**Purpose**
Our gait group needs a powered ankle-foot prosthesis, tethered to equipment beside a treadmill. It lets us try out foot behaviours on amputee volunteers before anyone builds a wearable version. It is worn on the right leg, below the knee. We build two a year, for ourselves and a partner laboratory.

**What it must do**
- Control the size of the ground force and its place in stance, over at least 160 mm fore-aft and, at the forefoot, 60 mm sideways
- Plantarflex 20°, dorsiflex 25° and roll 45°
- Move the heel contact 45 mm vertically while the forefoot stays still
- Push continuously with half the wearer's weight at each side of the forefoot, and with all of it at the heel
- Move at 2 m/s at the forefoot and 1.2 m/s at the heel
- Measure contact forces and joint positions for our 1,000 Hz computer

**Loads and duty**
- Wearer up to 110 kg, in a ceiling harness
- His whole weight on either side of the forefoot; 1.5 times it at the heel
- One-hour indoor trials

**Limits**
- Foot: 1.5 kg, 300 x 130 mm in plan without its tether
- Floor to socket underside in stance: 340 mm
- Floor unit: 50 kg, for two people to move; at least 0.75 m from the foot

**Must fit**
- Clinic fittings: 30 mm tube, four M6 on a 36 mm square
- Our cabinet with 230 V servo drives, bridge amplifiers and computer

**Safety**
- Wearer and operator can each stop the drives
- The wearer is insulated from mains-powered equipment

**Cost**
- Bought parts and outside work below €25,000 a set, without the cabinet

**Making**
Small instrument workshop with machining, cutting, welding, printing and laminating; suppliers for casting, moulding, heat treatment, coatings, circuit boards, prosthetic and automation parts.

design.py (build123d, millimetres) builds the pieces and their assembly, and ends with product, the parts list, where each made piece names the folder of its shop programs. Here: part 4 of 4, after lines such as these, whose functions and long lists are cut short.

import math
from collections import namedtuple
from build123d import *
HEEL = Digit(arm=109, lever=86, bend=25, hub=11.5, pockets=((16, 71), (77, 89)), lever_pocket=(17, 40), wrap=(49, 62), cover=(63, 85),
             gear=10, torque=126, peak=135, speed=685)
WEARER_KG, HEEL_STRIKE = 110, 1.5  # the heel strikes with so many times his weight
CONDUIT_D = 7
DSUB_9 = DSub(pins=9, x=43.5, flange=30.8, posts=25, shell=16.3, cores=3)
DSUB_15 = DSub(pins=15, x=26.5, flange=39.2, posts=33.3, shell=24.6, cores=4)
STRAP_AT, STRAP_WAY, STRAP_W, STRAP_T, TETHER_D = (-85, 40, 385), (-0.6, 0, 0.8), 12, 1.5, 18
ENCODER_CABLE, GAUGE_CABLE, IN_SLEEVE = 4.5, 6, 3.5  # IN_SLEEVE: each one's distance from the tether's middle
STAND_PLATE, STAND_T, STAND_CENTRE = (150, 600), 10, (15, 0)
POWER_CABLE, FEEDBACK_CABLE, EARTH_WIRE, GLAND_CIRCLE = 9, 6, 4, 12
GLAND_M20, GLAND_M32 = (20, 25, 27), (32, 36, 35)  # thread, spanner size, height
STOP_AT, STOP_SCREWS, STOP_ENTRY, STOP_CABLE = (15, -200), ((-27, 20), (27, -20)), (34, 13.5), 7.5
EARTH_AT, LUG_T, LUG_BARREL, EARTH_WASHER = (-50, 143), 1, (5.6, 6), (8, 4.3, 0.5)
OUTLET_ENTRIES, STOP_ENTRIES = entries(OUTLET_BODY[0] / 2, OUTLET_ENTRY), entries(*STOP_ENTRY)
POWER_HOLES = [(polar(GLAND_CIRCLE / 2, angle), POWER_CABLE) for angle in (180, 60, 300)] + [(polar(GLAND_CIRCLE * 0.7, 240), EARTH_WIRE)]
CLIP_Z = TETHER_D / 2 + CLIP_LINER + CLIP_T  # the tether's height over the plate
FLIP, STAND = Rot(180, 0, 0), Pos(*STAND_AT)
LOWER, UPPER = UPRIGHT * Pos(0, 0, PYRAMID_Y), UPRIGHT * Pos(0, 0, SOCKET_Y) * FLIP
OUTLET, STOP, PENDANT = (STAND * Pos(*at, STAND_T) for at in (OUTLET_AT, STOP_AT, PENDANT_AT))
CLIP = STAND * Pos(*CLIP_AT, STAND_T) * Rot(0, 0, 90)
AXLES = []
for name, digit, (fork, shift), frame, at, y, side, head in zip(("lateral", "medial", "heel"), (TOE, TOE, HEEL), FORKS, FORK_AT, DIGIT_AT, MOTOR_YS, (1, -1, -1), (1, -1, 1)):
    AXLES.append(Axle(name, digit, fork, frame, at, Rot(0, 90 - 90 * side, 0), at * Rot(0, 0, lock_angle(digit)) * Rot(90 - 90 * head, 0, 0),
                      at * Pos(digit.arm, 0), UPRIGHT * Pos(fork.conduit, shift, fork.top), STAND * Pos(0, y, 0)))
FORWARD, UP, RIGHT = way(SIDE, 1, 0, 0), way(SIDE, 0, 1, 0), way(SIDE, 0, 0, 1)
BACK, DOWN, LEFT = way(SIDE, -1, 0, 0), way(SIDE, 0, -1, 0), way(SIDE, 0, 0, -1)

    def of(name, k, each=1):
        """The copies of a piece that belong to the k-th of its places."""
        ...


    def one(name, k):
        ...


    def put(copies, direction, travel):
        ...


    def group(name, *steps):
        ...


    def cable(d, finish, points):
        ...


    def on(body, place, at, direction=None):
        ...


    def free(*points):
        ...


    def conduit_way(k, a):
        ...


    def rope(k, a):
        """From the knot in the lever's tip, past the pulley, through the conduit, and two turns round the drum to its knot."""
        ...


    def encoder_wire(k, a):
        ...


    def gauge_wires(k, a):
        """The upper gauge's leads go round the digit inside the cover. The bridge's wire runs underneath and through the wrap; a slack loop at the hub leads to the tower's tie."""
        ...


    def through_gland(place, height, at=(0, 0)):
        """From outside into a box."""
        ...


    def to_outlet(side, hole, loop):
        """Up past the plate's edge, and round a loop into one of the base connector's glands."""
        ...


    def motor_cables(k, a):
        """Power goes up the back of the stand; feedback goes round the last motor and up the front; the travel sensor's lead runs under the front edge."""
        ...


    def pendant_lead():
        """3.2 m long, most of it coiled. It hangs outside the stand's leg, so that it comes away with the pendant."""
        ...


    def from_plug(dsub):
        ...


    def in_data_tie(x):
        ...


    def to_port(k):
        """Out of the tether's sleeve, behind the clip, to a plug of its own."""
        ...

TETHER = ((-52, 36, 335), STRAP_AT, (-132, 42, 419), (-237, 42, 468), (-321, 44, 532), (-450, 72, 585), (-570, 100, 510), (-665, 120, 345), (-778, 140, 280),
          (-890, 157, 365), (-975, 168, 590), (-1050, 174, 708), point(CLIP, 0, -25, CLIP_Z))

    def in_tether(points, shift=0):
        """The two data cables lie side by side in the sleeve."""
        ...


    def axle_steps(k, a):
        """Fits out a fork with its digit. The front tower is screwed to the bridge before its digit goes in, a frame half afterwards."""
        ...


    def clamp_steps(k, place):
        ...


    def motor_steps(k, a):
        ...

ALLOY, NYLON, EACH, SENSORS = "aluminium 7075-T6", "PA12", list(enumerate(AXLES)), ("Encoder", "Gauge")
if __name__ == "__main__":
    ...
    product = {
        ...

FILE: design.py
        # The servo drives, bridge amplifiers and real-time computer are in a cabinet of their own. Motor and stop cables end in the closed base connector;
        # the two sensor cables from the wearer are clamped to the stand and end at ports of their own, away from the 230 V.
        # 230 V from the three servo drives, each behind its own breaker, 6.3 A, and limited in the drive to 8 A (1,650 N in a forefoot rope) or 6.8 A (2,000 N in the heel's):
        # to each motor by its orange 4 x 1.5 mm2 cable, with the earth.
        # Protective earth, by the green-yellow 4 mm2 wire, to the stand's plate. The washers in the terminations insulate the foot from it.
        # 5 V from each servo drive, 0.1 A: the motor's encoder and thermal protector, by its green cable.
        # 5 V from the computer, 80 mA: the three joint encoders, by the grey cable, the 9-pin plug and the encoder board; their signals go to analog inputs.
        # 5 V from the bridge amplifiers, 43 mA: the three 350 ohm bridges, by the sleeved cable, the 15-pin plug and the gauge board.
        # 24 V from the cabinet, 50 mA: the two contacts of the operator's stop button and, in series, of the wearer's pendant, to the drives' safe-torque-off inputs.
        # 24 V from the cabinet, 30 mA: the three travel sensors, by their black cables. Each holds a relay in that stop circuit, which drops out and stays out
        # when the drum runs past its digit's travel, or when the cable breaks.
        # A safety relay in the cabinet follows that circuit and opens the treadmill's emergency-stop circuit with it.
        # There are no brakes or fans; the wearer walks in a fall harness.
        # The data tether hangs in a loop, so that it reaches further than the conduits and no stride pulls on its plugs
        "cables": [
            *[cable(CONDUIT_D, "black rubber", conduit_way(k, a)) for k, a in EACH],
            *[rope(k, a) for k, a in EACH],
            *[encoder_wire(k, a) for k, a in EACH],
            *[wire for k, a in EACH for wire in gauge_wires(k, a)],
            cable(ENCODER_CABLE, "#4a4a4c plastic", [from_plug(DSUB_9), in_data_tie(GAUGE_CABLE / 2), *free((-34, -61, 317), (-72, -49, 325), (-129, -24, 350), (-185, 4, 425), (-237, 30, 466)),
                                                     *in_tether(TETHER[4:], -IN_SLEEVE), *to_port(0)]),
            cable(GAUGE_CABLE, "black rubber", [from_plug(DSUB_15), in_data_tie(-ENCODER_CABLE / 2), *free((-28, -53, 312), (-44, -24, 313), (-44, 12, 318)), *in_tether(TETHER, IN_SLEEVE), *to_port(1)]),
            cable(TETHER_D, "black rubber", [*in_tether(TETHER), on("frame", CLIP, (0, 12, CLIP_Z), (0, 1, 0))]),
            *[lead for k, a in EACH for lead in motor_cables(k, a)],
            cable(STOP_CABLE, "grey plastic", [*[on("frame", STOP * STOP_ENTRIES[0], (0, 0, z), (0, 0, 1)) for z in (-10, GLAND_M20[2] + 3)],
                                               *[on("frame", STAND, p) for p in ((-92, -170, 14), (-82, -90, -25), (-74, 130, -50), (-40, 216, -60), (70, 231, -50))], *to_outlet(1, 3, 36)]),
            pendant_lead(),
            cable(EARTH_WIRE, "#8fb523 plastic", [*[on("frame", STAND, (EARTH_AT[0] - x, EARTH_AT[1], STAND_T + LUG_BARREL[0] / 2), (-1, 0, 0)) for x in (13, 18)],
                                                  *[on("frame", STAND, p, (0, 1, 0.3)) for p in ((-92, 166, 22), (-92, 208, 45))], *through_gland(OUTLET * OUTLET_ENTRIES[0], GLAND_M32[2], POWER_HOLES[3][0])]),
        ],
        "order": [
            {"put": ["Bridge-1"]}, put(of("Dowel", 0, 6), UP, 14),
            *[step for k in (2, 0, 1) for step in axle_steps(k, AXLES[k])],
            put("Pyramid adapter-1", UP, 10), put(of("Foot screw", 0, 4), UP, 20),
            put("Tube clamp-1", UP, 20), put("Pylon-1", UP, 35), *clamp_steps(0, LOWER), put("Tube clamp-2", UP, 35),
            group("socket", {"put": ["Socket-1"]}, put("Socket block-1", UP, 215), put(of("Socket spacer", 0, 4), DOWN, 30), put("Pyramid adapter-2", DOWN, 10),
                  put(of("Socket screw", 0, 4), DOWN, 45), put("Distal pad-1", UP, 205), *[{"put": [copy], "in_place": "opened"} for copy in ("Liner-1", "Sleeve-1")]),
            put("@socket", UP, 20), *clamp_steps(1, UPPER),
            *[group(name, {"put": [f"{name} board-1"]}, put(of(f"{name} header", 0, 3), side, 6), put(f"{name} socket-1", UP, 8)) for name, side in zip(SENSORS, (BACK, FORWARD))],
            group("panel", {"put": ["Panel case-1"]}, put("@Gauge", DOWN, 70), put("@Encoder", DOWN, 70), put(of("Jack post", 0, 4), UP, 10),
                  put(["Encoder plug-1", "Gauge plug-1"], UP, 10), put(of("Thumbscrew", 0, 4), UP, 35)),
            put("@panel", FORWARD, 40), {"put": ["Upper tie-1", "Lower tie-1"], "in_place": "tied"},
            # The six leads, already threaded through the cap, are plugged in from below before the cap is closed.
            *[put(of(f"{name} lead plug", 0, 3), DOWN, 16) for name in SENSORS],
            {"put": ["Panel cap-1"], "path": [list(Vector(DOWN) * 24), list(Vector(LEFT) * 80)]}, put("Case screw-1", RIGHT, 10), put("Case screw-2", LEFT, 10),
            {"put": ["Wire tie-1", *of("Lead tie", 0, 2)], "in_place": "tied"},
            group("stand", {"put": ["Stand plate-1"]}, put(of("Stand leg", 0, 4), [0, 0, -1], 10), put(of("Leg screw", 0, 4), [0, 0, 1], 30),
                  put(of("Stand rail", 0, 2), [0, 0, -1], 10), put(of("Rail screw", 0, 4), [0, 0, -1], 40), put(of("Rubber foot", 0, 4), [0, 0, -1], 25),
                  *[step for k, a in EACH for step in motor_steps(k, a)],
                  put("Base connector-1", [0, 0, 1], 10), put(of("Housing screw", 0, 4), [0, 0, 1], 20), put("Power gland-1", [-1, 0, 0], 12), put("Signal gland-1", [1, 0, 0], 12),
                  put(of("Sensor port", 0, 2), [0, 0, 1], 30), put(of("Sensor plug", 0, 2), [0, 0, 1], 12),
                  put(["Tether clip-1", "Clip liner-1"], [0, 0, 1], 10), put("Clip washer-1", [0, 0, 1], 25), put("Clip screw-1", [0, 0, 1], 25),
                  group("stop", {"put": ["Stop box-1"]}, put("Cable gland-1", [-1, 0, 0], 12), put("Cable gland-2", [1, 0, 0], 12)), put("@stop", [0, 0, 1], 10),
                  put(of("Stand screw", 0, 2), [0, 0, 1], 40), put(["Stop lid-1", "Stop collar-1", "Stop button-1"], [0, 0, 1], 40), put(["Pendant-1", "Pendant button-1"], [0, 0, 1], 115),
                  put("Earth lug-1", [0, 0, 1], 10), put("Earth washer-1", [0, 0, 1], 10), put("Earth screw-1", [0, 0, 1], 15)),
            put("@stand", [-1, 0, 0], 50), {"put": ["Strap-1", "Data tie-1"], "in_place": "tied"}, {"put": ["Marker tape-1"], "in_place": "wound"},
        ],
        "show": [
            {"move": {"heel": 16, "lateral": -11, "medial": -11}, "seconds": 1},
            {"move": {"heel": 0, "lateral": 0, "medial": 0}, "seconds": 0.9},
            {"move": {"heel": -3.5, "lateral": 16, "medial": 16}, "seconds": 1},
            {"move": {"lateral": -11, "medial": -11}, "seconds": 0.9},
            {"move": {"heel": 0, "lateral": 4}, "seconds": 0.8},
            {"move": {"lateral": -11, "medial": 4}, "seconds": 0.8},
            {"move": {"lateral": 0, "medial": 0}, "seconds": 0.6},
        ],
        "stands": False,
        "mounted": ["Socket-1"],  # the wearer carries the socket, and the motor stand is on the floor
        # The foot weighs 1,200 g and each gearmotor 10,000; pylon, socket, sleeve and panel at 1,100 g and the stand at 12,500 are estimates.
        # Loads: the wearer's whole weight on either forefoot pad, and his heel strike on the heel pad.
        "spec": {"grams": 1200 + 3 * 10000 + 1100 + 12500,
                 "loads": [{"on": one("Pad axle", k), "way": [0, 0, 1], "at": list(a.pad.position),
                            "newtons": round(9.81 * WEARER_KG * (HEEL_STRIKE if a.digit is HEEL else 1))} for k, a in EACH]},
    }
